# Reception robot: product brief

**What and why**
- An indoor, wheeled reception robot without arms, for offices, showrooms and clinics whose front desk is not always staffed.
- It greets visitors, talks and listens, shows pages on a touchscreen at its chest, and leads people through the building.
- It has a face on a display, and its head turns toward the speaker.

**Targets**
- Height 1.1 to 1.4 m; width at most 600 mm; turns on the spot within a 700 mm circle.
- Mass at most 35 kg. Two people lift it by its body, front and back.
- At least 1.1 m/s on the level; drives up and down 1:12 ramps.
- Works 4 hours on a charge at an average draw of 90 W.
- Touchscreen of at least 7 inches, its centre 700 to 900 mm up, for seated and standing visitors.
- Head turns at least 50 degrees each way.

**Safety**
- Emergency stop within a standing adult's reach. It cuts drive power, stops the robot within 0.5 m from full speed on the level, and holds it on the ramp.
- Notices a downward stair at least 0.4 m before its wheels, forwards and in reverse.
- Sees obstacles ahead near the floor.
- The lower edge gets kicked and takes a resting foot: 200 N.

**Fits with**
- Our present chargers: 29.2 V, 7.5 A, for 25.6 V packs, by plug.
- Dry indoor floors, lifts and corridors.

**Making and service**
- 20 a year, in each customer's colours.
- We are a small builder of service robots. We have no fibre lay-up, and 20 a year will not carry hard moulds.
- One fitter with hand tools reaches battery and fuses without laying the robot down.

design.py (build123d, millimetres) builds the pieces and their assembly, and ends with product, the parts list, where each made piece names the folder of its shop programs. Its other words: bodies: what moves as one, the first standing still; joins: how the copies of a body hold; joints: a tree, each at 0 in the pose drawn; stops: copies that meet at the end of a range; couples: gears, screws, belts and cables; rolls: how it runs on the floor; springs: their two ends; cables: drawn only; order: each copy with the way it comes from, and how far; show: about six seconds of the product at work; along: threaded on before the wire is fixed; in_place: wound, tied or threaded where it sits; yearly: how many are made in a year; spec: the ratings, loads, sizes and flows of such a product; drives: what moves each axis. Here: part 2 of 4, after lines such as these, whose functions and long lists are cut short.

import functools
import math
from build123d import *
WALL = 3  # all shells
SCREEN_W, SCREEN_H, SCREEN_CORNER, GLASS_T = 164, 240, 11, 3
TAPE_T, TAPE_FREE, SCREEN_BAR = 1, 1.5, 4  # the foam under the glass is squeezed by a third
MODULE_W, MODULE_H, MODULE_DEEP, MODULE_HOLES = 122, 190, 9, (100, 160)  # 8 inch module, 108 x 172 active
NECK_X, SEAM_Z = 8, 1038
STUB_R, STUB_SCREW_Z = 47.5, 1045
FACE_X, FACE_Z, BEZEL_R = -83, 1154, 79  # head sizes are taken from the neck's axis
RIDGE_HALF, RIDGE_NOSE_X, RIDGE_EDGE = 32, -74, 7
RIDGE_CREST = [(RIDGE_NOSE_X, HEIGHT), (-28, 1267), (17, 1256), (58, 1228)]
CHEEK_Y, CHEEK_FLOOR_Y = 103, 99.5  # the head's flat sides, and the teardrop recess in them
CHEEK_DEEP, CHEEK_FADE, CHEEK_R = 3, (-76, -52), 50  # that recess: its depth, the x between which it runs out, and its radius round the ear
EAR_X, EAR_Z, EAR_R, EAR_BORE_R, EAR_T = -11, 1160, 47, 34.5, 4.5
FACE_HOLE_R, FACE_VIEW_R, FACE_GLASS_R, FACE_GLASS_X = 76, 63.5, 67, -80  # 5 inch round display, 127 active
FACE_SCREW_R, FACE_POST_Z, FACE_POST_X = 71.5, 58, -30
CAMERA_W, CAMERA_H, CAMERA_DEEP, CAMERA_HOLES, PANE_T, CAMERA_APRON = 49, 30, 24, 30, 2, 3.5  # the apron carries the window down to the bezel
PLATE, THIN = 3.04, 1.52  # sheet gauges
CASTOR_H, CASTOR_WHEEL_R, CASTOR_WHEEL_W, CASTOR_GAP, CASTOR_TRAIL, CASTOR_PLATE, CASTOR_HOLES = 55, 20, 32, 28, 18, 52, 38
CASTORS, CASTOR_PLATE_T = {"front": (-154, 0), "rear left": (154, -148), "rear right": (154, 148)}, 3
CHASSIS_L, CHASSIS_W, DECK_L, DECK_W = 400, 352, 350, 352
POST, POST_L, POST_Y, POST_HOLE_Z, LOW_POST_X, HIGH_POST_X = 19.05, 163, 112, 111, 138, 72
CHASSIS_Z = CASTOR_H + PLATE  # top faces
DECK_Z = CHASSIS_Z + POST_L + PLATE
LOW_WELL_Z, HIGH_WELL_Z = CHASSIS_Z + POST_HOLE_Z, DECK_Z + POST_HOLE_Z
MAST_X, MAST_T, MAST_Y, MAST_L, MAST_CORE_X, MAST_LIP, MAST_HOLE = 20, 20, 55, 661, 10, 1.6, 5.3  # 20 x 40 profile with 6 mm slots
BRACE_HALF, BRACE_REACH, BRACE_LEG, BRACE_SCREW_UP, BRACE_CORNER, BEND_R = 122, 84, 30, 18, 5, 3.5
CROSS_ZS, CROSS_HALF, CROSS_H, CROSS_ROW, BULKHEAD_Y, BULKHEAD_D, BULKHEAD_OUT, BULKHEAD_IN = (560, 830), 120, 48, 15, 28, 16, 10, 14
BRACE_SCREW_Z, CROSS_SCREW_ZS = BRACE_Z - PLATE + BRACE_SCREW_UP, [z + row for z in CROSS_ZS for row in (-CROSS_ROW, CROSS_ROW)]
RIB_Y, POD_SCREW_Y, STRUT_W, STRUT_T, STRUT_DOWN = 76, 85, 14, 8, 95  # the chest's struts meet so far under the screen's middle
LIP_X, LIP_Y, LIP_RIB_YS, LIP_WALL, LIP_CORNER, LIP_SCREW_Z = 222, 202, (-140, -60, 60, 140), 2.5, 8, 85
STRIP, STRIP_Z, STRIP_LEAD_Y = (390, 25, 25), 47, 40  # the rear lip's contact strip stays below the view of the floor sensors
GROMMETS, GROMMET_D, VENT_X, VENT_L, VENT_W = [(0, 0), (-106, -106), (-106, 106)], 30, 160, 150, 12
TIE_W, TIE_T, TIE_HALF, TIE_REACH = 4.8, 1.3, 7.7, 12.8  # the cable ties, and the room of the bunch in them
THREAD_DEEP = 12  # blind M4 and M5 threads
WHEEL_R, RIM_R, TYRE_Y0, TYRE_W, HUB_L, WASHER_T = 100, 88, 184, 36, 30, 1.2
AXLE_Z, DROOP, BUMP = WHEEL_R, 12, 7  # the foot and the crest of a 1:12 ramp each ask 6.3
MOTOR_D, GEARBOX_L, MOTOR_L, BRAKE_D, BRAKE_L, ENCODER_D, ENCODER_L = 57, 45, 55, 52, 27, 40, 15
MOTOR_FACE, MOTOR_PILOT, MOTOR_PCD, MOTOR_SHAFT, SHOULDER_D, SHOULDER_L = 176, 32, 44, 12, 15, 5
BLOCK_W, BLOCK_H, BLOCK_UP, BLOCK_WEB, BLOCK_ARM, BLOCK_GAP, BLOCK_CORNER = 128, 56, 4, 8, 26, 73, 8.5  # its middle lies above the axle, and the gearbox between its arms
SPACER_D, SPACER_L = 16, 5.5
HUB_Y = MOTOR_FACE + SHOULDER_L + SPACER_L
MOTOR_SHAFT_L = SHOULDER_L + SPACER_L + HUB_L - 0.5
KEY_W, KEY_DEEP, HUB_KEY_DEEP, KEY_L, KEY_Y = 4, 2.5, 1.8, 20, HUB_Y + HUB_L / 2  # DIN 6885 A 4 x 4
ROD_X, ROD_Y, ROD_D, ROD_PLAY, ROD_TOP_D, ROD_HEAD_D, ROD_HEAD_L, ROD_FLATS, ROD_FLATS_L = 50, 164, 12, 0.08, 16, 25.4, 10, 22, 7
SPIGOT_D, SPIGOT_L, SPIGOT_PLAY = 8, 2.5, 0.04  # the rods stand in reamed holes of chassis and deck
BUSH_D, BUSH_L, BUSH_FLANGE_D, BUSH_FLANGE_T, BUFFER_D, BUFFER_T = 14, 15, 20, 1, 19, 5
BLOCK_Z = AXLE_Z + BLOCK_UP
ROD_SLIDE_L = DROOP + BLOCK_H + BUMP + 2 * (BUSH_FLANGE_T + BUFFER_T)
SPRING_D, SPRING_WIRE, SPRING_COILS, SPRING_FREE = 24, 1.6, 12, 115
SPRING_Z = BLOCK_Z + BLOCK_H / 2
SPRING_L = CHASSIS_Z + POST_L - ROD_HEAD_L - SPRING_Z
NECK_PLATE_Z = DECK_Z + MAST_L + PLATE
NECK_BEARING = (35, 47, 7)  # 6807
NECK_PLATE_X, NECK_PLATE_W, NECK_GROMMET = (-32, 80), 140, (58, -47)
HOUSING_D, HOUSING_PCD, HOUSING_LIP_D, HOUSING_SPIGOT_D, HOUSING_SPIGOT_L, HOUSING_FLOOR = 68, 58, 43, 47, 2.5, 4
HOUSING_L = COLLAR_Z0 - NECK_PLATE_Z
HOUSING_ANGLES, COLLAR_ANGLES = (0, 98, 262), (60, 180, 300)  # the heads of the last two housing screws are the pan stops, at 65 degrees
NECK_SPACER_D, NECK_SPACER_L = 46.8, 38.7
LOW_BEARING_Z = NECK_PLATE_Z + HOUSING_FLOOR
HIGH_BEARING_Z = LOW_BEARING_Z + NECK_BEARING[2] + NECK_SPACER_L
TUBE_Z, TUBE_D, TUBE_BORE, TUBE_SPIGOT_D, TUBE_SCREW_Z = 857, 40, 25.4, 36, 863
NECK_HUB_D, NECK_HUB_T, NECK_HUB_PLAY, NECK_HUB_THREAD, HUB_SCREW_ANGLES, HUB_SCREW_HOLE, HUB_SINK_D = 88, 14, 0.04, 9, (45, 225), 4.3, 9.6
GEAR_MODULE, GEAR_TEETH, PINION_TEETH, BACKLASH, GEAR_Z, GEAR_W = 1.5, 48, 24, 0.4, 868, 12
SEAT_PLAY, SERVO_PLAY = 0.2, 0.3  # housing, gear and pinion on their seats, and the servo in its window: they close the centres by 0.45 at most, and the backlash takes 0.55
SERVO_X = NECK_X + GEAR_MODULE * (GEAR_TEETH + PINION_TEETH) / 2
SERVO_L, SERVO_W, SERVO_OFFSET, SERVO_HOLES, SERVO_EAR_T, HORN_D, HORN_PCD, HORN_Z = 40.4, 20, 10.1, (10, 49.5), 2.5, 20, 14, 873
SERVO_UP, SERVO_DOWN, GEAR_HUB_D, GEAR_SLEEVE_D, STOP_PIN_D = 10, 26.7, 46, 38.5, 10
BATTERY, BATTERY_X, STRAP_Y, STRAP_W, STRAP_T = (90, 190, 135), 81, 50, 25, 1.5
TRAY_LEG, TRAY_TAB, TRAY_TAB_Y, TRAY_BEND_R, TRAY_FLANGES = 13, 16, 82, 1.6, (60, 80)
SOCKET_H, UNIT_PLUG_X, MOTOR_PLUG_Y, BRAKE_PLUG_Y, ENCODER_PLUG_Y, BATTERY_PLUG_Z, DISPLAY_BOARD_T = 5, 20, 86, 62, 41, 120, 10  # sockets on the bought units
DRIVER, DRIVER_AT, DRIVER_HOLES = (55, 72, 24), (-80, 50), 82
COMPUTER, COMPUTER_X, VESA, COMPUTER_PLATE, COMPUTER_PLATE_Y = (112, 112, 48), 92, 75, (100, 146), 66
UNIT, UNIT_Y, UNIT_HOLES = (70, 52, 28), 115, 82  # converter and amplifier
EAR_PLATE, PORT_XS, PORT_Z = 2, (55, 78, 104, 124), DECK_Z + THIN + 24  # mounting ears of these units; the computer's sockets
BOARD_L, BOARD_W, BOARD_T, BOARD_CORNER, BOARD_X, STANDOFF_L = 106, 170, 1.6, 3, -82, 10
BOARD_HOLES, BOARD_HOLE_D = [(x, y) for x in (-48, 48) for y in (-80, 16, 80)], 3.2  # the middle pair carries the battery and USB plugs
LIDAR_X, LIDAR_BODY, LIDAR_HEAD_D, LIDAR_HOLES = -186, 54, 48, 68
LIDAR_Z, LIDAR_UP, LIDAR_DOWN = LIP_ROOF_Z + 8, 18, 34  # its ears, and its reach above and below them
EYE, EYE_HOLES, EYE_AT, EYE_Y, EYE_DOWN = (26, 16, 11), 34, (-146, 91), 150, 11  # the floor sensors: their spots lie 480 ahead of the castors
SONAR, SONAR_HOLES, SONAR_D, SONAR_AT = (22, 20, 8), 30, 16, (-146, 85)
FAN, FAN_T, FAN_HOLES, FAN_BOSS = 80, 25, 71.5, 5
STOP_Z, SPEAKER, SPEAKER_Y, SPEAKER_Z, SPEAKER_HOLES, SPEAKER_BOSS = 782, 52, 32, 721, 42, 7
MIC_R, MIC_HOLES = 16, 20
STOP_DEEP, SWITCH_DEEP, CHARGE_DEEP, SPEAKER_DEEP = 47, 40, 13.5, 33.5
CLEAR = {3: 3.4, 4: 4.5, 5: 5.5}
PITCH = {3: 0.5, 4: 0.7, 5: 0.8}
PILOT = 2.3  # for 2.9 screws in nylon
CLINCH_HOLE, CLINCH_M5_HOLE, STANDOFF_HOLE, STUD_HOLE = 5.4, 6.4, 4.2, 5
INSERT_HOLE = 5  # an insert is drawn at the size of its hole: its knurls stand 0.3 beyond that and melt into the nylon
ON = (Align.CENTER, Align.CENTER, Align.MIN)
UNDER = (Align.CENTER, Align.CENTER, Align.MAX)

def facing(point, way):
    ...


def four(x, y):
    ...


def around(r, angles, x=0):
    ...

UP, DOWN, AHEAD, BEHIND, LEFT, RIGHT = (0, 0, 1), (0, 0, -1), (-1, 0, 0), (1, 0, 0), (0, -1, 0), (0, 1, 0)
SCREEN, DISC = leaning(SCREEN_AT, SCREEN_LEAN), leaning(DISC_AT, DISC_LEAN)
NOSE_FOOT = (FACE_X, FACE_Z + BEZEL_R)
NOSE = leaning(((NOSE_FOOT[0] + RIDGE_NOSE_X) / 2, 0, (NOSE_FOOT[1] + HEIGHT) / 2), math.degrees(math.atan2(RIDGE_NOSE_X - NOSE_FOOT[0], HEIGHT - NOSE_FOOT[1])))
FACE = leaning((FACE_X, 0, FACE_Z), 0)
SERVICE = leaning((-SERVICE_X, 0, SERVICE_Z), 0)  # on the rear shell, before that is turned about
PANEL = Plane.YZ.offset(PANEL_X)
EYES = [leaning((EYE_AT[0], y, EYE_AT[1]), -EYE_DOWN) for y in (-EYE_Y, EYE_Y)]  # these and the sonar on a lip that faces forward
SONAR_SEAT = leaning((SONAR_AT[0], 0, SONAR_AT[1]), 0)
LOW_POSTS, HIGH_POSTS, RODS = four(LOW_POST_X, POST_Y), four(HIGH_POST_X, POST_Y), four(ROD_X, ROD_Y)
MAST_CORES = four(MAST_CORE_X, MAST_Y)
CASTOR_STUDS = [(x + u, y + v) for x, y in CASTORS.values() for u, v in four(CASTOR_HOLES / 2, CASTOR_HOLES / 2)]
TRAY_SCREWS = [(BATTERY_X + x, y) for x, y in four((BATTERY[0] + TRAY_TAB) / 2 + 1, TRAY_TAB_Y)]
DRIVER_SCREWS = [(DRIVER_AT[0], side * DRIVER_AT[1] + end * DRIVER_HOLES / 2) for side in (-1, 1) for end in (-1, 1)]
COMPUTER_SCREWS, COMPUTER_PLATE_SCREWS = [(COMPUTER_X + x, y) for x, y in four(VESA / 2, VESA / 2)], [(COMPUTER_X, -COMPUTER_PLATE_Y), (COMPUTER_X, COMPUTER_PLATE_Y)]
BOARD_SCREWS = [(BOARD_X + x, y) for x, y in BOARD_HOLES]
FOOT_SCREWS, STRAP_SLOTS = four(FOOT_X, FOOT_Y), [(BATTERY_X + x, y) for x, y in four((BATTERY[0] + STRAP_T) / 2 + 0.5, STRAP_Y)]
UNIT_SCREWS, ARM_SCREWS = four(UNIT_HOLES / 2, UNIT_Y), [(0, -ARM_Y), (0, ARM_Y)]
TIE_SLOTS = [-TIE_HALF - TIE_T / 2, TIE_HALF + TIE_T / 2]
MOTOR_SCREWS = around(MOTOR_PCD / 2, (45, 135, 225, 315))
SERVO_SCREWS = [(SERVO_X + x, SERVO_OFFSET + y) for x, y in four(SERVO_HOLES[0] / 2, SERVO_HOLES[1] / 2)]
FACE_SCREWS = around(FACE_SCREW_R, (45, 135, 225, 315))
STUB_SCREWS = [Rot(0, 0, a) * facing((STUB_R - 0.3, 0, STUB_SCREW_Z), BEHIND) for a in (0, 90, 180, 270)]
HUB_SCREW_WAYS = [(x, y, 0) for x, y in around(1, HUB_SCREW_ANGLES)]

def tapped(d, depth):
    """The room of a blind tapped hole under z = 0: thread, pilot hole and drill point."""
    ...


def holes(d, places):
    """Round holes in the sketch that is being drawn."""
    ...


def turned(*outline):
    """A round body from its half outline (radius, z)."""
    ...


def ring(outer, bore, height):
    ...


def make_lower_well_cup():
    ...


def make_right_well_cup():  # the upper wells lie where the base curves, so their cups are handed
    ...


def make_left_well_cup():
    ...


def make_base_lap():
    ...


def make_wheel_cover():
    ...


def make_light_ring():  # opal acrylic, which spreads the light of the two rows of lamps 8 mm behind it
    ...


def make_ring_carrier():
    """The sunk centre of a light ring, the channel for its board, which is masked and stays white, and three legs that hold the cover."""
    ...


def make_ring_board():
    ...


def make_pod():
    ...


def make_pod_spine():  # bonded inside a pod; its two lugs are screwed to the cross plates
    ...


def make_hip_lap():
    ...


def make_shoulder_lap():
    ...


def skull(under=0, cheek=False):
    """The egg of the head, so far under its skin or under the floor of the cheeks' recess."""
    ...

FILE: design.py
def cheeks(under):
    """What the two teardrop recesses take from the head, carried so far under their floor and edge. The edge slopes at 45 degrees, so it closes in where the head narrows."""
    with BuildPart(mode=Mode.PRIVATE) as core:
        add(skull(under, True))
        with Locations((0, 0, EAR_Z)):
            Box(300, 2 * (CHEEK_FLOOR_Y - under), 300, mode=Mode.INTERSECT)
    with BuildPart(mode=Mode.PRIVATE) as recesses:
        for y in (FACE_HOLE_R - 4, CHEEK_Y + 15):
            r = CHEEK_R + y - CHEEK_FLOOR_Y + under * math.sqrt(2)
            with BuildSketch(Plane.XZ.offset(y)):
                with BuildLine():
                    round_end = ThreePointArc((EAR_X, EAR_Z + r), (EAR_X + r, EAR_Z), (EAR_X, EAR_Z - r))
                    Polyline(round_end @ 1, (CHEEK_FADE[0] - 3, EAR_Z - r), (CHEEK_FADE[0] - 3, EAR_Z + r), round_end @ 0)
                make_face()
        loft(ruled=True)
        mirror(about=Plane.XZ)
        add(core.part, mode=Mode.SUBTRACT)
    return recesses.part


def camera_pane(play=0):
    with BuildSketch(mode=Mode.PRIVATE) as pane:
        with Locations((0, -CAMERA_APRON / 2)):
            RectangleRounded(CAMERA_W + 2 * play, CAMERA_H + CAMERA_APRON + 2 * play, 2)
    return pane.sketch


def make_head_shell():
    with BuildPart() as ridge:
        with BuildSketch(Plane.XZ):
            with BuildLine():
                Polyline(RIDGE_CREST[-1], (RIDGE_CREST[-1][0], 1200), (FACE_X, 1200), NOSE_FOOT, RIDGE_CREST[0])
                Spline(*RIDGE_CREST)
            make_face()
        extrude(amount=RIDGE_HALF, both=True)
        fillet([e for e in ridge.edges() if e.geom_type != GeomType.LINE], RIDGE_EDGE)
    with BuildPart() as room:
        add(skull(WALL))
        with Locations((0, 0, EAR_Z)):
            Box(300, 2 * (CHEEK_Y - WALL), 300, mode=Mode.INTERSECT)
        add(cheeks(WALL), mode=Mode.SUBTRACT)
        with Locations(*[facing((FACE_POST_X, 0, FACE_Z + z), BEHIND) for z in (-FACE_POST_Z, FACE_POST_Z)]):
            Cylinder(7, 160, align=ON, mode=Mode.SUBTRACT)  # tubes of the two screws that draw the face in
    with BuildPart() as head:
        add(skull())
        with Locations((0, 0, EAR_Z)):
            Box(300, 2 * CHEEK_Y, 300, mode=Mode.INTERSECT)
        add(ridge.part)
        with Locations((0, 0, SEAM_Z)):
            Cylinder(STUB_R, 40, align=ON)
        add(cheeks(0), mode=Mode.SUBTRACT)
        with Locations(facing((EAR_X, 0, EAR_Z), RIGHT)):  # lands of the ear rings
            Cylinder(EAR_R, 2 * CHEEK_FLOOR_Y)
            Cylinder(EAR_BORE_R - 0.3, 2 * CHEEK_Y)
        add(room.part, mode=Mode.SUBTRACT)
        seat, bore = SEAM_Z + NECK_HUB_T, NECK_HUB_D / 2 + 0.2
        add(turned((0, SEAM_Z), (bore + 0.6, SEAM_Z), (bore, SEAM_Z + 0.6), (bore, seat), (bore - 5, seat), (bore - 5, seat + 24), (0, seat + 24)), mode=Mode.SUBTRACT)
        with Locations(FACE):
            Cylinder(FACE_HOLE_R, 12, align=UNDER, mode=Mode.SUBTRACT)
        with BuildSketch(NOSE.offset(-CAMERA_DEEP - PANE_T)):
            RectangleRounded(CAMERA_W + 0.4, CAMERA_H + 0.4, 2)
        extrude(amount=2 * CAMERA_DEEP, mode=Mode.SUBTRACT)
        with BuildSketch(NOSE.offset(-PANE_T)):
            add(camera_pane(0.2))
        extrude(amount=2 * PANE_T, mode=Mode.SUBTRACT)
        with Locations(NOSE.offset(-CAMERA_DEEP)):
            Box(CAMERA_W - 6, CAMERA_H - 6, 30, align=UNDER, mode=Mode.SUBTRACT)  # room for the camera's plug
        with Locations(*[facing((FACE_POST_X, 0, FACE_Z + z), BEHIND) for z in (-FACE_POST_Z, FACE_POST_Z)]):
            add(turned((0, 0), (CLEAR[4] / 2, 0), (CLEAR[4] / 2, WALL), (4.5, WALL), (4.5, 160), (0, 160)), mode=Mode.SUBTRACT)
        with Locations(*STUB_SCREWS):
            add(turned((0, 2), (3.36, 2), (3.36, 0), (CLEAR[3] / 2, CLEAR[3] / 2 - 3.36), (CLEAR[3] / 2, -5), (0, -5)), mode=Mode.SUBTRACT)
    return head.part


def make_ear_ring():
    with BuildPart() as ear:
        add(ring(2 * EAR_R, 2 * EAR_BORE_R, EAR_T))
        fillet(ear.edges().group_by(Axis.Z)[-1], 2)
    return ear.part


def make_face_bezel():
    glass, back = FACE_X - FACE_GLASS_X, FACE_X - FACE_GLASS_X - PANE_T - 4
    with BuildPart() as bezel:
        with BuildSketch(Plane.XZ):
            with BuildLine():
                Polyline((FACE_VIEW_R + 5, 3), (FACE_VIEW_R, glass + 1.2), (FACE_VIEW_R, glass), (FACE_GLASS_R + 0.3, glass), (FACE_GLASS_R + 0.3, back), (FACE_HOLE_R - 0.9, back),
                         (FACE_HOLE_R - 0.3, back + 0.6), (FACE_HOLE_R - 0.3, 0), (BEZEL_R, 0))
                ThreePointArc((BEZEL_R, 0), (BEZEL_R - 4.5, 4), (FACE_VIEW_R + 5, 3))
            make_face()
        revolve(axis=Axis.Z)
        with Locations(*[(x, y, back) for x, y in FACE_SCREWS]):
            Cylinder(PILOT / 2, 8, align=ON, mode=Mode.SUBTRACT)
    return bezel.part


def make_face_window():
    with BuildPart() as pane:
        Cylinder(FACE_GLASS_R, PANE_T, align=ON)
    return pane.part


def make_face_frame():  # draws the bezel into the head and lies just behind the display
    reach = FACE_POST_X - FACE_GLASS_X - PANE_T - 4
    with BuildPart() as frame:
        with BuildSketch():
            Circle(FACE_HOLE_R - 0.8)
            Circle(FACE_POST_Z - 7, mode=Mode.SUBTRACT)
            with Locations(*FACE_SCREWS):
                Circle(CLEAR[3] / 2, mode=Mode.SUBTRACT)
        extrude(amount=-WALL)
        with GridLocations(0, 2 * FACE_POST_Z, 1, 2):
            Cylinder(6, reach, align=UNDER)
            with Locations((0, 0, -reach)):
                Cylinder(INSERT_HOLE / 2, 8, align=ON, mode=Mode.SUBTRACT)
    return frame.part


def make_camera_insert():  # behind its window
    with BuildPart() as insert:
        with BuildSketch():
            RectangleRounded(CAMERA_W, CAMERA_H, 2)
        extrude(amount=-CAMERA_DEEP)
        Box(CAMERA_W - 5, CAMERA_H - 6, CAMERA_DEEP - 2.5, align=UNDER, mode=Mode.SUBTRACT)
        with BuildSketch():
            RectangleRounded(14, 9, 2)
            with GridLocations(CAMERA_HOLES, 0, 2, 1):
                Circle(CLEAR[3] / 2)
        extrude(amount=-CAMERA_DEEP, mode=Mode.SUBTRACT)
    return insert.part


def make_camera_window():  # smoked acrylic that passes the depth camera's infrared; the colour lens looks through the hole
    with BuildPart() as pane:
        with BuildSketch():
            add(camera_pane())
            Circle(4.5, mode=Mode.SUBTRACT)
        extrude(amount=PANE_T)
    return pane.part


# ---- Frame
def make_chassis():
    with BuildPart() as plate:
        with BuildSketch():
            RectangleRounded(CHASSIS_L, CHASSIS_W, 12)
            holes(STUD_HOLE, CASTOR_STUDS)
            holes(CLEAR[5], LOW_POSTS)
            holes(SPIGOT_D, RODS)
            holes(CLINCH_HOLE, TRAY_SCREWS + DRIVER_SCREWS + FOOT_SCREWS)
            with Locations(*STRAP_SLOTS):
                SlotOverall(STRAP_W + 7, 5, rotation=90, mode=Mode.SUBTRACT)
        extrude(amount=PLATE)
    return plate.part


def make_post():
    with BuildPart() as post:
        Box(POST, POST, POST_L, align=ON)
        with Locations(facing((0, 0, 0), DOWN), (0, 0, POST_L)):
            add(tapped(5, THREAD_DEEP), mode=Mode.SUBTRACT)
        with Locations(*[facing((0, 0, z), AHEAD) for z in (LIP_SCREW_Z - CHASSIS_Z, POST_HOLE_Z)]):
            Cylinder(5 / 2, POST, mode=Mode.SUBTRACT)
    return post.part


def make_deck():
    with BuildPart() as plate:
        with BuildSketch():
            RectangleRounded(DECK_L, DECK_W, 20)
            holes(CLEAR[5], LOW_POSTS + HIGH_POSTS + MAST_CORES)
            holes(SPIGOT_D, RODS)
            holes(10, COMPUTER_SCREWS + FOOT_SCREWS)  # room for the heads of the first, and for the key to the second
            holes(CLINCH_HOLE, UNIT_SCREWS + ARM_SCREWS + COMPUTER_PLATE_SCREWS)
            holes(STANDOFF_HOLE, BOARD_SCREWS)
            holes(GROMMET_D, GROMMETS)
            with GridLocations(2 * VENT_X, 0, 2, 1):
                SlotOverall(VENT_L, VENT_W, rotation=90, mode=Mode.SUBTRACT)
        extrude(amount=PLATE)
    return plate.part


def make_computer_plate():  # lets the computer be taken out from above
    with BuildPart() as plate:
        with BuildSketch():
            RectangleRounded(*COMPUTER_PLATE, 8)
            holes(CLEAR[4], [(x - COMPUTER_X, y) for x, y in COMPUTER_SCREWS + COMPUTER_PLATE_SCREWS])
        extrude(amount=THIN)
    return plate.part


def mast_section():
    """Slot-6 profile, 20 x 40, with the cores as extruded."""
    slot = [(3.1, 0), (3.1, -MAST_LIP), (5.5, -MAST_LIP), (5.5, -3.3), (2.8, -6)]
    mouths = [Pos(x, y) * Rot(0, 0, 90 - 90 * math.copysign(1, y)) for x, y in four(MAST_CORE_X, MAST_T / 2)] + [Pos(way * MAST_X, 0) * Rot(0, 0, -90 * way) for way in (-1, 1)]
    with BuildSketch(mode=Mode.PRIVATE) as section:
        Rectangle(2 * MAST_X, MAST_T)
        with Locations(*mouths):
            Polygon(*slot[::-1], *[(-u, v) for u, v in slot], align=None, mode=Mode.SUBTRACT)
        Rectangle(5.6, MAST_T - 2 * MAST_LIP, mode=Mode.SUBTRACT)
        holes(5 - PITCH[5], [(-MAST_CORE_X, 0), (MAST_CORE_X, 0)])
    return section.sketch


def make_mast():
    with BuildPart() as mast:
        extrude(mast_section(), MAST_L)
        with Locations(*[facing((x, 0, z), way) for x in (-MAST_CORE_X, MAST_CORE_X) for z, way in ((0, DOWN), (MAST_L, UP))]):
            Cylinder(5 / 2, THREAD_DEEP, align=UNDER, mode=Mode.SUBTRACT)
        with Locations(*[facing((0, 0, z - DECK_Z), AHEAD) for z in (BRACE_SCREW_Z, *CROSS_SCREW_ZS)]):  # these set the heights of braces and cross plates
            Cylinder(MAST_HOLE / 2, 2 * MAST_X, mode=Mode.SUBTRACT)
    return mast.part


def bend_section(thickness, radius, reach, leg):
    """An angle whose heel is at the origin, with its arms along +x and +y."""
    with BuildSketch(mode=Mode.PRIVATE) as angle:
        Polygon((0, 0), (reach, 0), (reach, thickness), (thickness, thickness), (thickness, leg), (0, leg), align=None)
        fillet(angle.vertices().sort_by_distance((thickness, thickness, 0))[0], radius)
        fillet(angle.vertices().sort_by_distance((0, 0, 0))[0], radius + thickness)
    return angle.sketch


def tie_slots():
    """The two slots of a cable tie, side by side along x."""
    with BuildSketch(mode=Mode.PRIVATE) as slots:
        with Locations(*[(x, 0) for x in TIE_SLOTS]):
            SlotOverall(TIE_W + 1.2, 3, rotation=90)
    return slots.sketch


def make_mast_brace():
    with BuildPart() as brace:
        with BuildSketch(Plane.XZ):
            add(bend_section(PLATE, BEND_R, BRACE_REACH - MAST_X, BRACE_LEG))
        extrude(amount=BRACE_HALF, both=True)
        fillet([e for e in brace.edges() if abs(e.length - PLATE) < 0.01 and abs(e.center().Y) > POST_Y], BRACE_CORNER)
        with Locations(*[(HIGH_POST_X - MAST_X, y, 0) for y in (-POST_Y, POST_Y)], facing((0, -MAST_Y, BRACE_SCREW_UP), BEHIND)):
            Cylinder(CLEAR[5] / 2, PLATE, align=ON, mode=Mode.SUBTRACT)
        with Locations(facing((0, MAST_Y, BRACE_SCREW_UP), BEHIND)):  # its nut takes the screw of the other brace
            Cylinder(CLINCH_M5_HOLE / 2, PLATE, align=ON, mode=Mode.SUBTRACT)
        with BuildSketch(Plane.YZ.shift_origin((0, 0, BRACE_SCREW_UP))):
            add(tie_slots())
        extrude(amount=PLATE, mode=Mode.SUBTRACT)
    return brace.part


def make_cross_plate():
    with BuildPart() as plate:
        with BuildSketch():
            RectangleRounded(2 * CROSS_HALF, CROSS_H, 8)
            holes(CLINCH_M5_HOLE, four(MAST_Y, CROSS_ROW))
            holes(BULKHEAD_D + 0.3, [(-BULKHEAD_Y, 0), (BULKHEAD_Y, 0)])
            holes(CLEAR[4] + 0.5, [(-RIB_Y, -CROSS_ROW), (RIB_Y, -CROSS_ROW), (-POD_SCREW_Y, 0), (POD_SCREW_Y, 0)])
            holes(CLINCH_HOLE, [(-RIB_Y, CROSS_ROW), (RIB_Y, CROSS_ROW)])
            add(tie_slots(), mode=Mode.SUBTRACT)
        extrude(amount=PLATE)
    return plate.part


def tray_flange(width):
    """Its inner face lies on x = 0."""
    with BuildPart(mode=Mode.PRIVATE) as flange:
        with BuildSketch(Plane((THIN, 0, 0), x_dir=AHEAD, z_dir=RIGHT)):
            add(bend_section(THIN, TRAY_BEND_R, THIN + TRAY_BEND_R + 1, TRAY_LEG))
        extrude(amount=width / 2, both=True)
    return flange.part


def tray_floor():
    with BuildSketch(mode=Mode.PRIVATE) as floor:
        Rectangle(*BATTERY[:2])
        with GridLocations(0, 2 * TRAY_TAB_Y, 1, 2):
            RectangleRounded(BATTERY[0] + 2 * TRAY_TAB + 2, TRAY_TAB, 4)
        holes(CLEAR[4], [(x - BATTERY_X, y) for x, y in TRAY_SCREWS])
    return floor.sketch


def make_battery_tray():
    """A floor with four screw tabs; a flange stands up at each side of the pack."""
    with BuildPart() as tray:
        extrude(tray_floor(), THIN)
        for turn, size, width in zip((0, 90), BATTERY, TRAY_FLANGES):
            with PolarLocations(size / 2 + TRAY_BEND_R, 2, turn):
                add(tray_flange(width))
    return tray.part


# ---- Drives: y is up and z points outward
def block_plan():
    with BuildSketch(mode=Mode.PRIVATE) as plan:
        with Locations((0, BLOCK_WEB)):
            RectangleRounded(BLOCK_W, BLOCK_WEB + BLOCK_ARM, 6, align=(Align.CENTER, Align.MAX))
        RectangleRounded(BLOCK_GAP, 2 * BLOCK_ARM, BLOCK_CORNER, align=(Align.CENTER, Align.MAX), mode=Mode.SUBTRACT)
        holes(BUSH_D, [(x, ROD_Y - MOTOR_FACE) for x in (-ROD_X, ROD_X)])
    return plan.sketch


def make_bearing_block():
    """Carries the gearmotor, on whose own shaft and bearings the wheel runs, and slides on two rods."""
    r = MOTOR_PILOT / 2
    with BuildPart() as block:
        with BuildSketch(Plane.XZ.offset(-BLOCK_UP)):
            add(block_plan())
        extrude(amount=BLOCK_H / 2, both=True)
        chamfer([e for e in block.edges().filter_by(GeomType.CIRCLE) if abs(e.radius - BUSH_D / 2) < 0.01], 0.4)
        add(turned((0, 0), (r + 0.4, 0), (r, 0.4), (r, BLOCK_WEB), (0, BLOCK_WEB)), mode=Mode.SUBTRACT)
        with Locations(*MOTOR_SCREWS):
            Cylinder(CLEAR[5] / 2, BLOCK_WEB, align=ON, mode=Mode.SUBTRACT)
    return block.part


def make_wheel_spacer():
    with BuildPart() as spacer:
        add(ring(SPACER_D, MOTOR_SHAFT + 0.1, SPACER_L))
        chamfer(spacer.edges().filter_by(GeomType.CIRCLE).sort_by(SortBy.RADIUS)[:2], 0.3)
    return spacer.part


def make_guide_rod():
    """Its head holds the spring down, so that the deck goes on without force, and has flats for a spanner."""
    r, top, head, spigot = (ROD_D - ROD_PLAY) / 2, ROD_TOP_D / 2, ROD_HEAD_D / 2, (SPIGOT_D - SPIGOT_PLAY) / 2
    foot, neck, tip = -SPIGOT_L, POST_L - ROD_HEAD_L, POST_L + SPIGOT_L
    with BuildPart() as rod:
        add(turned((0, foot), (spigot - 0.5, foot), (spigot, foot + 0.5), (spigot, 0), (r - 0.4, 0), (r, 0.4), (r, ROD_SLIDE_L), (top, ROD_SLIDE_L), (top, neck), (head, neck),
                   (head, POST_L - 0.5), (head - 0.5, POST_L), (spigot, POST_L), (spigot, tip - 0.5), (spigot - 0.5, tip), (0, tip)))
        with Locations(facing((0, 0, foot), DOWN), (0, 0, tip)):
            add(tapped(5, THREAD_DEEP), mode=Mode.SUBTRACT)
        with Locations((0, 0, POST_L)):
            with PolarLocations(ROD_FLATS / 2, 2):
                Box(head, ROD_HEAD_D, ROD_FLATS_L, align=(Align.MIN, Align.CENTER, Align.MAX), mode=Mode.SUBTRACT)
    return rod.part


def make_buffer():
    return ring(BUFFER_D, ROD_D - 0.4, BUFFER_T)


def make_wheel_spring():
    return ring(SPRING_D, SPRING_D - 2 * SPRING_WIRE, SPRING_L)


# ---- Neck
def make_neck_plate():
    with BuildPart() as plate:
        with BuildSketch():
            with Locations((sum(NECK_PLATE_X) / 2, 0)):
                RectangleRounded(NECK_PLATE_X[1] - NECK_PLATE_X[0], NECK_PLATE_W, 8)
            holes(CLEAR[5], MAST_CORES)
            holes(HOUSING_SPIGOT_D + SEAT_PLAY, [(NECK_X, 0)])
            holes(CLEAR[4], around(HOUSING_PCD / 2, HOUSING_ANGLES, NECK_X))
            holes(3, SERVO_SCREWS)
            holes(GROMMET_D, [NECK_GROMMET])
            with Locations((SERVO_X, SERVO_OFFSET)):
                RectangleRounded(SERVO_W + SERVO_PLAY, SERVO_L + 2 * SERVO_PLAY, 0.8, mode=Mode.SUBTRACT)
        extrude(amount=PLATE)
    return plate.part


def make_neck_housing():
    r, seat, lip, spigot = HOUSING_D / 2, NECK_BEARING[1] / 2, HOUSING_LIP_D / 2, HOUSING_SPIGOT_D / 2
    with BuildPart() as housing:
        add(turned((lip, -HOUSING_SPIGOT_L), (spigot - 0.5, -HOUSING_SPIGOT_L), (spigot, 0.5 - HOUSING_SPIGOT_L), (spigot, 0), (r - 0.5, 0), (r, 0.5), (r, HOUSING_L - 0.5), (r - 0.5, HOUSING_L),
                   (seat + 0.5, HOUSING_L), (seat, HOUSING_L - 0.5), (seat, HOUSING_FLOOR), (lip, HOUSING_FLOOR)))
        with Locations(*[facing((x, y, 0), DOWN) for x, y in around(HOUSING_PCD / 2, HOUSING_ANGLES)], *[(x, y, HOUSING_L) for x, y in around(HOUSING_PCD / 2, COLLAR_ANGLES)]):
            add(tapped(4, THREAD_DEEP), mode=Mode.SUBTRACT)
    return housing.part


def make_neck_spacer():
    with BuildPart() as spacer:
        add(ring(NECK_SPACER_D, HOUSING_LIP_D, NECK_SPACER_L))
        chamfer(spacer.edges().filter_by(GeomType.CIRCLE).sort_by(SortBy.RADIUS)[2:], 0.3)
    return spacer.part


def make_neck_tube():
    bore, seat, spigot = TUBE_BORE / 2, NECK_BEARING[0] / 2, (TUBE_SPIGOT_D - NECK_HUB_PLAY) / 2
    shoulder, neck, top = HIGH_BEARING_Z + NECK_BEARING[2] - TUBE_Z, SEAM_Z - TUBE_Z, SEAM_Z + NECK_HUB_T - TUBE_Z
    with BuildPart() as tube:
        add(turned((bore, 1), (bore + 1, 0), (seat - 0.8, 0), (seat, 0.8), (seat, shoulder), (TUBE_D / 2, shoulder), (TUBE_D / 2, neck), (spigot, neck), (spigot, top - 0.8),
                   (spigot - 0.8, top), (bore + 1, top), (bore, top - 1)))
        with Locations(facing((0, 0, TUBE_SCREW_Z - TUBE_Z), AHEAD), facing((0, 0, STUB_SCREW_Z - TUBE_Z), HUB_SCREW_WAYS[0])):  # these clock gear and hub to each other
            Cylinder(4 / 2, TUBE_D, mode=Mode.SUBTRACT)
    return tube.part


def make_neck_hub():
    with BuildPart() as hub:
        add(ring(NECK_HUB_D, TUBE_SPIGOT_D, NECK_HUB_T))
        chamfer(hub.edges().filter_by(GeomType.CIRCLE), 0.5)
        with PolarLocations(NECK_HUB_D / 2, 4):
            with Locations(facing((0, 0, STUB_SCREW_Z - SEAM_Z), BEHIND)):
                add(tapped(3, NECK_HUB_THREAD), mode=Mode.SUBTRACT)
        with PolarLocations(NECK_HUB_D / 2, 2, HUB_SCREW_ANGLES[0]):
            with Locations(facing((0, 0, STUB_SCREW_Z - SEAM_Z), BEHIND)):
                CounterSinkHole(HUB_SCREW_HOLE / 2, HUB_SINK_D / 2, NECK_HUB_D / 2, 90)
    return hub.part


def teeth(count, turn):
    """Outline of a spur gear with 20 degree involute teeth, the first of them at the angle turn."""
    pitch_r = GEAR_MODULE * count / 2
    base, tip, root = pitch_r * math.cos(math.radians(20)), pitch_r + GEAR_MODULE, pitch_r - 1.25 * GEAR_MODULE
    unroll = lambda r: math.degrees(math.sqrt((max(r, base) / base) ** 2 - 1) - math.acos(min(base / r, 1)))
    half = lambda r: 90 / count - math.degrees(BACKLASH / 4 / pitch_r) + unroll(pitch_r) - unroll(r)
    radii = (root, pitch_r, tip)
    with BuildSketch(mode=Mode.PRIVATE) as outline:
        with BuildLine():
            for k in range(count):
                middle = turn + 360 * k / count
                rise, fall = ([around(r, [middle + way * half(r)])[0] for r in radii] for way in (-1, 1))
                ThreePointArc(*rise)
                Line(rise[-1], fall[-1])
                ThreePointArc(*fall[::-1])
                Line(fall[0], around(root, [middle + 360 / count - half(root)])[0])
        make_face()
    return outline.sketch


def make_neck_gear():
    with BuildPart() as gear:
        extrude(teeth(GEAR_TEETH, 180 / GEAR_TEETH), GEAR_W)
        Cylinder(GEAR_HUB_D / 2, GEAR_Z - TUBE_Z, align=UNDER)
        Box(GEAR_HUB_D, 11, GEAR_Z - TUBE_Z, align=UNDER)  # flats for the screws
        Cylinder(GEAR_SLEEVE_D / 2, LOW_BEARING_Z - 0.3 - GEAR_Z, align=ON)  # keeps the head from lifting
        with Locations((-HOUSING_PCD / 2, 0, GEAR_W)):
            Cylinder(STOP_PIN_D / 2, 4, align=ON)  # pan stop
        Cylinder((NECK_BEARING[0] + SEAT_PLAY) / 2, 60, mode=Mode.SUBTRACT)
        chamfer(gear.edges().filter_by(GeomType.CIRCLE).group_by(Axis.Z)[-1].sort_by(SortBy.RADIUS)[0], 0.5)
        with Locations(facing((0, 0, TUBE_SCREW_Z - GEAR_Z), AHEAD)):
            Cylinder(CLEAR[4] / 2, GEAR_HUB_D, mode=Mode.SUBTRACT)
    return gear.part

def make_neck_pinion():
    with BuildPart() as pinion:
        extrude(teeth(PINION_TEETH, 0), GEAR_W)
        with Locations((0, 0, HORN_Z - GEAR_Z)):
            Cylinder((HORN_D + SEAT_PLAY) / 2, GEAR_W, align=ON, mode=Mode.SUBTRACT)
        with PolarLocations(HORN_PCD / 2, 4):
            Cylinder(CLEAR[3] / 2, GEAR_W, align=ON, mode=Mode.SUBTRACT)
    return pinion.part


def make_control_board():
    with BuildPart() as board:
        with BuildSketch():
            RectangleRounded(BOARD_L, BOARD_W, BOARD_CORNER)
            holes(BOARD_HOLE_D, BOARD_HOLES)
        extrude(amount=BOARD_T)
    return board.part


def make_castor_plate():
    with BuildPart() as plate:
        with BuildSketch():
            RectangleRounded(CASTOR_PLATE, CASTOR_PLATE, 5)
            holes(CLEAR[5], four(CASTOR_HOLES / 2, CASTOR_HOLES / 2))
        extrude(amount=-CASTOR_PLATE_T)
    return plate.part


def make_castor_fork():
    axle = (CASTOR_TRAIL, CASTOR_WHEEL_R - CASTOR_H)
    with BuildPart() as fork:
        with Locations((0, 0, -CASTOR_PLATE_T)):
            Cylinder(18, 11 - CASTOR_PLATE_T, align=UNDER)
        with BuildSketch(Plane.XZ):
            Polygon((-11, -11), (axle[0] - 9, axle[1] - 4), (axle[0] + 10, axle[1] + 1), (12, -11), align=None)
            with Locations(axle):
                Circle(10.5)
        extrude(amount=CASTOR_GAP / 2 - 0.3, both=True)
        with Locations(facing((axle[0], 0, axle[1]), RIGHT)):
            Cylinder(3.95, CASTOR_GAP + 2 * CASTOR_WHEEL_W)
    return fork.part


def make_castor_wheel():
    with BuildPart() as wheel:
        add(ring(2 * CASTOR_WHEEL_R, 8, CASTOR_WHEEL_W))
        fillet(wheel.edges().filter_by(GeomType.CIRCLE).sort_by(SortBy.RADIUS)[2:], 3)
    return wheel.part


def make_gearmotor_case():
    """From its face: gearbox, motor, brake and encoder."""
    motor, brake, encoder, end = (-sum((GEARBOX_L, MOTOR_L, BRAKE_L, ENCODER_L)[:k]) for k in range(1, 5))
    with BuildPart() as case:
        add(turned((0, 0), (SHOULDER_D / 2 + 0.1, 0), (SHOULDER_D / 2 + 0.1, 2), (MOTOR_PILOT / 2 - 0.02, 2), (MOTOR_PILOT / 2 - 0.02, 0), (MOTOR_D / 2 - 0.5, 0), (MOTOR_D / 2 - 0.5, motor),
                   (MOTOR_D / 2, motor), (MOTOR_D / 2, brake), (BRAKE_D / 2, brake), (BRAKE_D / 2, encoder), (ENCODER_D / 2, encoder), (ENCODER_D / 2, end), (0, end)))
        with Locations(*[(0, d / 2, y - MOTOR_FACE) for d, y in ((MOTOR_D, MOTOR_PLUG_Y), (BRAKE_D, BRAKE_PLUG_Y), (ENCODER_D, ENCODER_PLUG_Y))]):  # sockets
            Box(18, 2 * SOCKET_H, 10)
        with Locations(*MOTOR_SCREWS):
            Cylinder(5 / 2, THREAD_DEEP, align=UNDER, mode=Mode.SUBTRACT)
    return case.part


def make_gearmotor_shaft():
    r = MOTOR_SHAFT / 2 - 0.01
    with BuildPart() as shaft:
        add(turned((0, 0), (SHOULDER_D / 2, 0), (SHOULDER_D / 2, SHOULDER_L), (r, SHOULDER_L), (r, MOTOR_SHAFT_L - 0.5), (r - 0.5, MOTOR_SHAFT_L), (0, MOTOR_SHAFT_L)))
        with Locations((0, 0, MOTOR_SHAFT_L)):
            add(tapped(5, THREAD_DEEP), mode=Mode.SUBTRACT)
        with BuildSketch(Plane.ZX.offset(MOTOR_SHAFT / 2 - KEY_DEEP)):
            with Locations((KEY_Y - MOTOR_FACE, 0)):
                SlotOverall(KEY_L, KEY_W)
        extrude(amount=KEY_W, mode=Mode.SUBTRACT)
    return shaft.part


def make_wheel_centre():
    bore, z0 = MOTOR_SHAFT / 2 + 0.01, TYRE_Y0 - HUB_Y
    with BuildPart() as centre:
        add(turned((bore, 0.5), (bore + 0.5, 0), (15, 0), (15, 15), (RIM_R - 3, 18), (RIM_R - 3, z0), (RIM_R, z0), (RIM_R, z0 + TYRE_W), (RIM_R - 3, z0 + TYRE_W), (RIM_R - 3, 22),
                   (15, 22), (15, HUB_L), (bore, HUB_L)))
        with PolarLocations(52, 6):
            Cylinder(19, 2 * TYRE_W, mode=Mode.SUBTRACT)
        Box(KEY_W, bore + HUB_KEY_DEEP, HUB_L, align=(Align.CENTER, Align.MIN, Align.MIN), mode=Mode.SUBTRACT)
    return centre.part


def make_tyre():
    with BuildPart() as tyre:
        add(ring(2 * WHEEL_R, 2 * RIM_R, TYRE_W))
        fillet(tyre.edges().filter_by(GeomType.CIRCLE).sort_by(SortBy.RADIUS)[2:], 7)
    return tyre.part


def make_inner_ring(bore, outside, width):
    return ring(bore + 0.32 * (outside - bore), bore, width)


def make_outer_ring(bore, outside, width):
    """With the balls and seals, which lie under its faces."""
    seal, land = (bore + 0.35 * (outside - bore)) / 2, (bore + 0.7 * (outside - bore)) / 2
    return turned((seal, 0.3), (land, 0.3), (land, 0), (outside / 2, 0), (outside / 2, width), (land, width), (land, width - 0.3), (seal, width - 0.3))


def make_key():
    with BuildPart() as key:
        with BuildSketch():
            SlotOverall(KEY_L, KEY_W)
        extrude(amount=KEY_W)
    return key.part


def make_rod_bush():
    bore, r, foot = ROD_D / 2 + 0.01, BUSH_D / 2, BUSH_FLANGE_T - BUSH_L
    return turned((bore, foot), (r - 0.3, foot), (r, foot + 0.8), (r, 0), (BUSH_FLANGE_D / 2, 0), (BUSH_FLANGE_D / 2, BUSH_FLANGE_T), (bore, BUSH_FLANGE_T))


def make_battery():
    with BuildPart() as pack:
        Box(*BATTERY, align=ON)
        fillet(pack.edges().filter_by(Axis.Z), 5)
        with Locations(*[(0, way * BATTERY[1] / 2, BATTERY_PLUG_Z - CHASSIS_Z - THIN) for way in (-1, 1)]):  # output and charge sockets
            Box(16, 2 * SOCKET_H, 9)
    return pack.part


def make_battery_strap():
    """Runs round the pack and, through two slots, under the chassis."""
    width, height = BATTERY[0] + 1, BATTERY[2] + THIN + PLATE
    with BuildPart() as strap:
        with BuildSketch(Plane.XZ):
            with Locations((0, height / 2)):
                RectangleRounded(width + 2 * STRAP_T, height + 2 * STRAP_T, STRAP_T + 0.3)
                RectangleRounded(width, height, 0.3, mode=Mode.SUBTRACT)
        extrude(amount=STRAP_W / 2, both=True)
    return strap.part


def eared_unit(size, pitch, turn):
    """A finned case on a plate with two screw holes; its sockets stand on the top."""
    with BuildPart(mode=Mode.PRIVATE) as unit:
        Box(*size, align=ON)
        with BuildSketch():
            RectangleRounded(pitch + 10, min(size[:2]), 3, rotation=turn)
            holes(CLEAR[4], around(pitch / 2, (turn, turn + 180)))
        extrude(amount=EAR_PLATE)
        with Locations((0, 0, size[2])):
            with GridLocations(5, 0, 4, 1):
                Box(2.5, size[1], 8, align=UNDER, mode=Mode.SUBTRACT)
            with GridLocations(2 * UNIT_PLUG_X, 0, 2, 1):
                Box(9, size[1] - 8, SOCKET_H, align=ON)
    return unit.part


def make_motor_driver():
    return eared_unit(DRIVER, DRIVER_HOLES, 90)


def make_converter():
    return eared_unit(UNIT, UNIT_HOLES, 0)


def make_amplifier():
    return eared_unit(UNIT, UNIT_HOLES, 0)


def make_computer():
    with BuildPart() as computer:
        Box(*COMPUTER, align=ON)
        fillet(computer.edges().filter_by(Axis.Z), 8)
        with Locations(*four(VESA / 2, VESA / 2)):  # VESA 75
            Cylinder(4 / 2, 7, align=ON, mode=Mode.SUBTRACT)
        with Locations(*[(x - COMPUTER_X, way * COMPUTER[1] / 2, PORT_Z - DECK_Z - THIN) for x in PORT_XS for way in (-1, 1)]):
            Box(14, 2, 8, mode=Mode.SUBTRACT)
        with Locations((0, 0, COMPUTER[2])):
            with GridLocations(8, 0, 9, 1):
                Box(3, 70, 2, align=UNDER, mode=Mode.SUBTRACT)
    return computer.part


def make_lidar():
    """Hangs head down by its two ears."""
    with BuildPart() as lidar:
        with BuildSketch(Plane.XY.offset(LIDAR_UP)):
            RectangleRounded(LIDAR_BODY, LIDAR_BODY, 8)
        extrude(amount=-LIDAR_UP - 7)
        Cylinder(LIDAR_HEAD_D / 2, LIDAR_DOWN, align=UNDER)
        fillet(lidar.edges().sort_by(Axis.Z)[0], 3)
        with BuildSketch():
            SlotOverall(LIDAR_HOLES + 9, 9, rotation=90)
            holes(CLEAR[3], [(0, -LIDAR_HOLES / 2), (0, LIDAR_HOLES / 2)])
        extrude(amount=2.5)
    return lidar.part


def sensor(size, pitch):
    """A case with two screw ears, whose front lies on z = 0."""
    with BuildPart(mode=Mode.PRIVATE) as case:
        with BuildSketch():
            RectangleRounded(*size[:2], 2)
        extrude(amount=-size[2])
        with BuildSketch():
            SlotOverall(pitch + 7, 7)
            holes(CLEAR[3], [(-pitch / 2, 0), (pitch / 2, 0)])
        extrude(amount=-2.5)
    return case.part


def make_floor_sensor():
    with BuildPart() as eye:
        add(sensor(EYE, EYE_HOLES))
        with GridLocations(11, 0, 2, 1):
            Cylinder(4, 1, align=ON)
    return eye.part


def make_sonar():
    with BuildPart() as sonar:
        add(sensor(SONAR, SONAR_HOLES))
        Cylinder(SONAR_D / 2, 8, align=ON)
    return sonar.part


def make_contact_strip():
    """Rubber on a rail, whose back lies on z = 0."""
    with BuildPart() as strip:
        Box(*STRIP, align=ON)
        fillet(strip.edges().group_by(Axis.Z)[-1].filter_by(Axis.X), 8)
    return strip.part


def make_servo_case():
    """The underside of its ears lies on z = 0, and the output turns about z."""
    with BuildPart() as case:
        with BuildSketch(Plane((-SERVO_OFFSET, 0, SERVO_UP))):
            RectangleRounded(SERVO_L, SERVO_W, 1.5)
        extrude(amount=-SERVO_UP - SERVO_DOWN)
        with BuildSketch(Plane((-SERVO_OFFSET, 0, 0))):
            RectangleRounded(SERVO_HOLES[1] + 5, SERVO_W - 1, 2)
            holes(4.4, four(SERVO_HOLES[1] / 2, SERVO_HOLES[0] / 2))
        extrude(amount=SERVO_EAR_T)
        Cylinder(6.5, SERVO_UP + 1.6, align=ON)
    return case.part


def make_servo_output():
    top = NECK_PLATE_Z + SERVO_EAR_T - HORN_Z
    with BuildPart() as output:
        add(turned((0, SERVO_UP + 1.6), (2.95, SERVO_UP + 1.6), (2.95, top - 4), (HORN_D / 2, top - 4), (HORN_D / 2, top), (0, top)))
        with PolarLocations(HORN_PCD / 2, 4):
            Cylinder(3 / 2, top, align=ON, mode=Mode.SUBTRACT)
    return output.part


def make_chest_display():
    with BuildPart() as display:
        with BuildSketch(Plane.XY.offset(TAPE_T)):
            RectangleRounded(SCREEN_W, SCREEN_H, SCREEN_CORNER)
        extrude(amount=GLASS_T)
        chamfer(display.edges().group_by(Axis.Z)[-1], 0.8)
        with Locations((0, 0, -MODULE_DEEP)):
            Box(MODULE_W, MODULE_H, MODULE_DEEP + TAPE_T, align=ON)
            Box(60, 70, DISPLAY_BOARD_T, align=UNDER)
            with GridLocations(*MODULE_HOLES, 2, 2):
                Cylinder(3 / 2, 5, align=ON, mode=Mode.SUBTRACT)
    return display.part


def make_face_display():
    with BuildPart() as display:
        Cylinder(FACE_GLASS_R, 3.6, align=ON)
        Box(65, 56, DISPLAY_BOARD_T, align=UNDER)
    return display.part


def make_depth_camera():
    with BuildPart() as camera:
        Box(CAMERA_W - 6, CAMERA_H - 7, CAMERA_DEEP - 4, align=ON)
        Cylinder(4, CAMERA_DEEP - 1.5, align=ON)
        with GridLocations(CAMERA_HOLES, 0, 2, 1):
            Cylinder(3 / 2, 5, align=ON, mode=Mode.SUBTRACT)
    return camera.part


def make_microphone_array():
    with BuildPart() as array:
        with BuildSketch():
            Circle(MIC_R + 6)
            holes(CLEAR[3], [(-MIC_HOLES / 2, 0), (MIC_HOLES / 2, 0)])
        extrude(amount=-BOARD_T)
        Box(8, 8, BOARD_T + SOCKET_H, align=UNDER)
    return array.part


def make_speaker():
    """The front of its flange lies on z = 0."""
    with BuildPart() as speaker:
        with BuildSketch():
            RectangleRounded(SPEAKER, SPEAKER, 6)
            holes(CLEAR[3], four(SPEAKER_HOLES / 2, SPEAKER_HOLES / 2))
        extrude(amount=-1.5)
        add(turned((0, -1), (23.5, -1), (23.5, -4), (16, -19), (20, -19), (20, -SPEAKER_DEEP), (0, -SPEAKER_DEEP)))
        add(turned((0, 0), (21, 0), (7, -11), (0, -8)), mode=Mode.SUBTRACT)
    return speaker.part


def make_fan_frame():
    with BuildPart() as frame:
        with BuildSketch():
            RectangleRounded(FAN, FAN, 4)
            Circle(FAN / 2 - 1.8, mode=Mode.SUBTRACT)
            holes(4.3, four(FAN_HOLES / 2, FAN_HOLES / 2))
        extrude(amount=-FAN_T)
        with BuildSketch():
            Circle(17.5)
            Rectangle(FAN - 2, 3)
            Rectangle(3, FAN - 2)
        extrude(amount=-3)
    return frame.part


def make_fan_rotor():
    with BuildPart() as rotor:
        with Locations((0, 0, -3)):
            Cylinder(17.5, FAN_T - 4, align=UNDER)
        with PolarLocations(26, 7):
            with Locations(Pos(0, 0, -14) * Rot(50, 0, 0)):
                Box(20, 18, 1.2)
    return rotor.part


def switch_body(collar, rise, deep):
    """A 22 mm panel switch; the panel's front lies on z = 0."""
    with BuildPart(mode=Mode.PRIVATE) as body:
        Cylinder(collar / 2, rise, align=ON)
        Cylinder(11, 22, align=UNDER)
        with Locations((0, 0, -22)):
            Box(15, 15, deep - 22, align=UNDER)
        with Locations((0, 0, rise)):
            Cylinder(8.1, 12, align=UNDER, mode=Mode.SUBTRACT)
    return body.part


def make_stop_body():
    return switch_body(29.5, 11, STOP_DEEP)


def make_stop_head():
    with BuildPart() as head:
        add(turned((0, 4), (8, 4), (8, 20), (15, 20), (20, 28), (20, 39), (0, 39)))
        fillet(head.edges().sort_by(Axis.Z)[-1], 6)
    return head.part


def make_switch_body():
    return switch_body(26, 3, SWITCH_DEEP)


def make_switch_button():
    return turned((0, -6), (8, -6), (8, 3.5), (7, 4), (0, 4))


def make_nut(bore, flats, height):
    with BuildPart() as nut:
        with BuildSketch():
            RegularPolygon(flats / 2, 6, major_radius=False)
            Circle(bore / 2, mode=Mode.SUBTRACT)
        extrude(amount=height)
    return nut.part


def make_charge_socket():
    """GX20-3; the panel's back lies on z = 0."""
    with BuildPart() as socket:
        add(turned((0, 1), (8.5, 1), (8.5, 13), (10, 13), (10, 0), (12, 0), (12, -2.5), (10, -2.5), (10, -8.5), (0, -8.5)))
        with Locations((0, 0, -CHARGE_DEEP)):
            with PolarLocations(5.5, 3, 90):
                Cylinder(1.25, CHARGE_DEEP + 10, align=ON)
    return socket.part


def make_bulkhead():
    """A round panel socket, M16 x 1; its flange lies on z = 0."""
    r = BULKHEAD_D / 2
    return turned((0, -BULKHEAD_IN), (r - 1, -BULKHEAD_IN), (r, 1 - BULKHEAD_IN), (r, 0), (r + 2, 0), (r + 2, 2), (r, 2), (r, BULKHEAD_OUT), (r - 1.5, BULKHEAD_OUT), (r - 1.5, BULKHEAD_OUT - 2), (0, BULKHEAD_OUT - 2))


def make_grommet():
    bore, r, rim = GROMMET_D / 2 - 3, GROMMET_D / 2, GROMMET_D / 2 + 2.5
    return turned((bore, -2), (rim, -2), (rim, 0), (r, 0), (r, PLATE), (rim, PLATE), (rim, PLATE + 2), (bore, PLATE + 2))


def make_cable_tie():
    """Draws the bunch against a plate whose front lies on x = 0."""
    with BuildPart() as tie:
        with BuildSketch():
            for grow, mode in ((TIE_T, Mode.ADD), (0, Mode.SUBTRACT)):
                with BuildSketch(mode=Mode.PRIVATE) as edge:
                    with Locations(((PLATE - TIE_REACH) / 2, 0)):
                        Rectangle(PLATE + TIE_REACH + 2 * grow, 2 * (TIE_HALF + grow))
                    fillet(edge.vertices().group_by(Axis.X)[0], 6 + grow)
                    fillet(edge.vertices().group_by(Axis.X)[-1], 0.3 + grow)
                add(edge.sketch, mode=mode)
        extrude(amount=TIE_W / 2, both=True)
        with Locations((PLATE, 0, 0)):
            Box(5.6, 8, 7.9, align=(Align.MIN, Align.CENTER, Align.CENTER))
    return tie.part


# ---- Fasteners
def socket_screw(d, length, head, key, sunk=0):
    """The head is given from the shank outward and up; key is the socket across flats."""
    with BuildPart(mode=Mode.PRIVATE) as screw:
        add(turned((0, -length), (0.38 * d, -length), (d / 2, 0.12 * d - length), (d / 2, -sunk), *head, (0, head[-1][1])))
        with BuildSketch(Plane.XY.offset(head[-1][1])):
            RegularPolygon(key / 2, 6, major_radius=False)
        extrude(amount=-0.4 * d, mode=Mode.SUBTRACT)
    return screw.part


def make_button_screw(d, length):  # ISO 7380
    return socket_screw(d, length, [(0.95 * d, 0), (0.95 * d, 0.08 * d), (0.86 * d, 0.22 * d), (0.65 * d, 0.42 * d), (0.38 * d, 0.55 * d)], (d + 1) / 2)


def make_cap_screw(d, length):  # ISO 4762
    r = 0.75 * d + 0.5
    return socket_screw(d, length, [(r, 0), (r, 0.9 * d), (r - 0.08 * d, d)], d - 1)


def make_countersunk_screw(d, length):  # ISO 10642
    return socket_screw(d, length, [(1.12 * d, 0)], (d + 1) / 2, sunk=0.62 * d)


def make_stud():  # self-clinching, M5 x 12
    return turned((0, 0), (STUD_HOLE / 2, 0), (STUD_HOLE / 2, 11.4), (1.9, 12), (0, 12))


def make_tapping_screw():  # 2.9 x 9.5
    with BuildPart() as screw:
        add(turned((0, -9.5), (0.3, -9.5), (1.45, -7.2), (1.45, 0), (2.75, 0), (2.75, 1.4), (1.8, 2.4), (0, 2.4)))
        with Locations((0, 0, 2.4)):
            Box(2.8, 0.7, 2.6, mode=Mode.SUBTRACT)
            Box(0.7, 2.8, 2.6, mode=Mode.SUBTRACT)
    return screw.part


def make_insert():
    return turned((2, 0), (INSERT_HOLE / 2, 0), (INSERT_HOLE / 2, -6), (2, -6))


def make_clinch_nut(d, hole, body):
    return turned((d / 2, -0.9), (hole / 2, -0.9), (hole / 2, 0), (body / 2, 0), (body / 2, 2), (d / 2, 2))


def make_standoff():
    return ring(STANDOFF_HOLE, 3, STANDOFF_L)


def make_servo_washer():  # ISO 7089 M3
    return ring(7, 3.2, 0.5)


def make_penny_washer():
    return ring(20, 5.3, WASHER_T)


# ---- Where the copies stand. Of most that comes in pairs, odd numbers are on the left (or in front) and even ones on the right (or behind).
ENDS = [Location(), Rot(0, 0, 180)]
SIDES = [end * Location(Plane.XZ) for end in ENDS]
AXLES = [side * Pos(0, AXLE_Z, 0) for side in SIDES]
SWIVELS = [Pos(x, y, CASTOR_H) * ENDS[x < 0] for x, y in CASTORS.values()]
NECK = Pos(NECK_X, 0, 0)
HEAD_FACE, HEAD_NOSE, REAR_PANEL = NECK * Location(FACE), NECK * Location(NOSE), ENDS[1] * Location(SERVICE)
BACK_PANEL, CHEST_SCREEN, CHEST_DISC = Location(PANEL), Location(SCREEN), Location(DISC)
SERVO = Location(Plane((SERVO_X, 0, NECK_PLATE_Z + SERVO_EAR_T), x_dir=LEFT, z_dir=DOWN))
BEZEL_BACK = FACE_X - FACE_GLASS_X - PANE_T - 4
CROSS_X = MAST_X + PLATE
CROSS_FIXINGS = [(y, z) for z in CROSS_SCREW_ZS for y in (-MAST_Y, MAST_Y)]
STOP_PLUG, SPEAKER_PLUG, FACE_PLUG, CAMERA_PLUG = (facing((CROSS_X, y, z), BEHIND) for z in CROSS_ZS for y in (BULKHEAD_Y, -BULKHEAD_Y))
FLOOR_EYES, REAR_SONAR = [end * Location(plane) for plane in EYES for end in ENDS], ENDS[1] * Location(SONAR_SEAT)
CHEST_FIXINGS, BACK_FIXINGS = ([(y, z + row) for z in CROSS_ZS for y in (-RIB_Y, RIB_Y)] for row in (-CROSS_ROW, CROSS_ROW))
POD_FIXINGS = [(y, z) for z in CROSS_ZS for y in (-POD_SCREW_Y, POD_SCREW_Y)]
WELLS = [end * facing((-x - POST / 2 - WALL, y, z), AHEAD) for x, z in ((LOW_POST_X, LOW_WELL_Z), (HIGH_POST_X, HIGH_WELL_Z)) for y in (-POST_Y, POST_Y) for end in ENDS]

if __name__ == "__main__":
    m3x6, m3x8, m4x6, m4x8, m4x10, m5x12, m5x16 = (make_button_screw(*size) for size in ((3, 6), (3, 8), (4, 6), (4, 8), (4, 10), (5, 12), (5, 16)))
    m4x12, m4x30, m5x50 = (make_cap_screw(*size) for size in ((4, 12), (4, 30), (5, 50)))
    head_screw, hub_screw, clinch_nut, m5_clinch_nut = make_countersunk_screw(3, 10), make_countersunk_screw(4, 30), make_clinch_nut(4, CLINCH_HOLE, 7.9), make_clinch_nut(5, CLINCH_M5_HOLE, 8.7)
    tapping, insert, stud, m5_nut = make_tapping_screw(), make_insert(), make_stud(), make_nut(5, 8, 4.7)
    post, mast, brace, cross_plate, standoff = make_post(), make_mast(), make_mast_brace(), make_cross_plate(), make_standoff()
    castor_plate, castor_fork, castor_wheel = make_castor_plate(), make_castor_fork(), make_castor_wheel()
    block, spacer, rod, buffer, spring, bush = make_bearing_block(), make_wheel_spacer(), make_guide_rod(), make_buffer(), make_wheel_spring(), make_rod_bush()
    motor_case, motor_shaft, centre, tyre = make_gearmotor_case(), make_gearmotor_shaft(), make_wheel_centre(), make_tyre()
    wheel_key, washer, servo_washer, tie = make_key(), make_penny_washer(), make_servo_washer(), make_cable_tie()
    neck_inner, neck_outer = make_inner_ring(*NECK_BEARING), make_outer_ring(*NECK_BEARING)
    floor_sensor, bulkhead, bulkhead_nut = make_floor_sensor(), make_bulkhead(), make_nut(BULKHEAD_D, 19, 3)
    base_lap, hip_lap, shoulder_lap = make_base_lap(), make_hip_lap(), make_shoulder_lap()
    strap, driver, grommet, speaker = make_battery_strap(), make_motor_driver(), make_grommet(), make_speaker()
    well_cup, left_cup, right_cup = make_lower_well_cup(), make_left_well_cup(), make_right_well_cup()
    pod, pod_spine, ear_ring = make_pod(), make_pod_spine(), make_ear_ring()
    cover, carrier, light_ring, ring_board = make_wheel_cover(), make_ring_carrier(), make_light_ring(), make_ring_board()
    assembly = Compound(children=[
        Pos(0, 0, CASTOR_H) * make_chassis(),  # Chassis-1
        *[place * castor_plate for place in SWIVELS],  # Castor plate
        *[place * castor_fork for place in SWIVELS],  # Castor fork
        *[place * facing((CASTOR_TRAIL, way * CASTOR_GAP / 2, CASTOR_WHEEL_R - CASTOR_H), (0, way, 0)) * castor_wheel for place in SWIVELS for way in (-1, 1)],  # Castor wheel
        *[facing((x, y, CHASSIS_Z), DOWN) * stud for x, y in CASTOR_STUDS],  # Castor stud
        *[facing((x, y, CASTOR_H - CASTOR_PLATE_T), DOWN) * m5_nut for x, y in CASTOR_STUDS],  # Castor nut, thread lock
        *[facing((x, y, CASTOR_H), DOWN) * clinch_nut for x, y in TRAY_SCREWS + DRIVER_SCREWS + FOOT_SCREWS],  # Chassis nut
        *[axle * Pos(0, 0, MOTOR_FACE) * block for axle in AXLES],  # Bearing block
        *[axle * Pos(0, 0, MOTOR_FACE) * motor_case for axle in AXLES],  # Gearmotor case
        *[axle * Pos(0, 0, MOTOR_FACE) * motor_shaft for axle in AXLES],  # Gearmotor shaft
        *[axle * Pos(x, y, MOTOR_FACE + BLOCK_WEB) * m5x16 for x, y in MOTOR_SCREWS for axle in AXLES],  # Motor screw, thread lock
        *[axle * Pos(0, 0, HUB_Y - SPACER_L) * spacer for axle in AXLES],  # Wheel spacer
        *[axle * Location(Plane((0, MOTOR_SHAFT / 2 - KEY_DEEP, KEY_Y), x_dir=UP, z_dir=RIGHT)) * wheel_key for axle in AXLES],  # Parallel key
        *[axle * Pos(0, 0, HUB_Y) * centre for axle in AXLES],  # Wheel centre
        *[axle * Pos(0, 0, TYRE_Y0) * tyre for axle in AXLES],  # Tyre
        *[axle * Pos(0, 0, HUB_Y + HUB_L) * washer for axle in AXLES],  # Wheel washer
        *[axle * Pos(0, 0, HUB_Y + HUB_L + WASHER_T) * m5x12 for axle in AXLES],  # Wheel screw, thread lock
        *[facing((x, y, BLOCK_Z + way * BLOCK_H / 2), (0, 0, way)) * bush for way in (1, -1) for x, y in RODS],  # Rod bush
        *[Pos(x, y, CHASSIS_Z) * rod for x, y in RODS],  # Guide rod
        *[Pos(x, y, CHASSIS_Z + z) * buffer for z in (ROD_SLIDE_L - BUFFER_T, 0) for x, y in RODS],  # Buffer
        *[Pos(x, y, SPRING_Z) * spring for x, y in RODS],  # Wheel spring
        Pos(BATTERY_X, 0, CHASSIS_Z) * make_battery_tray(),  # Battery tray-1
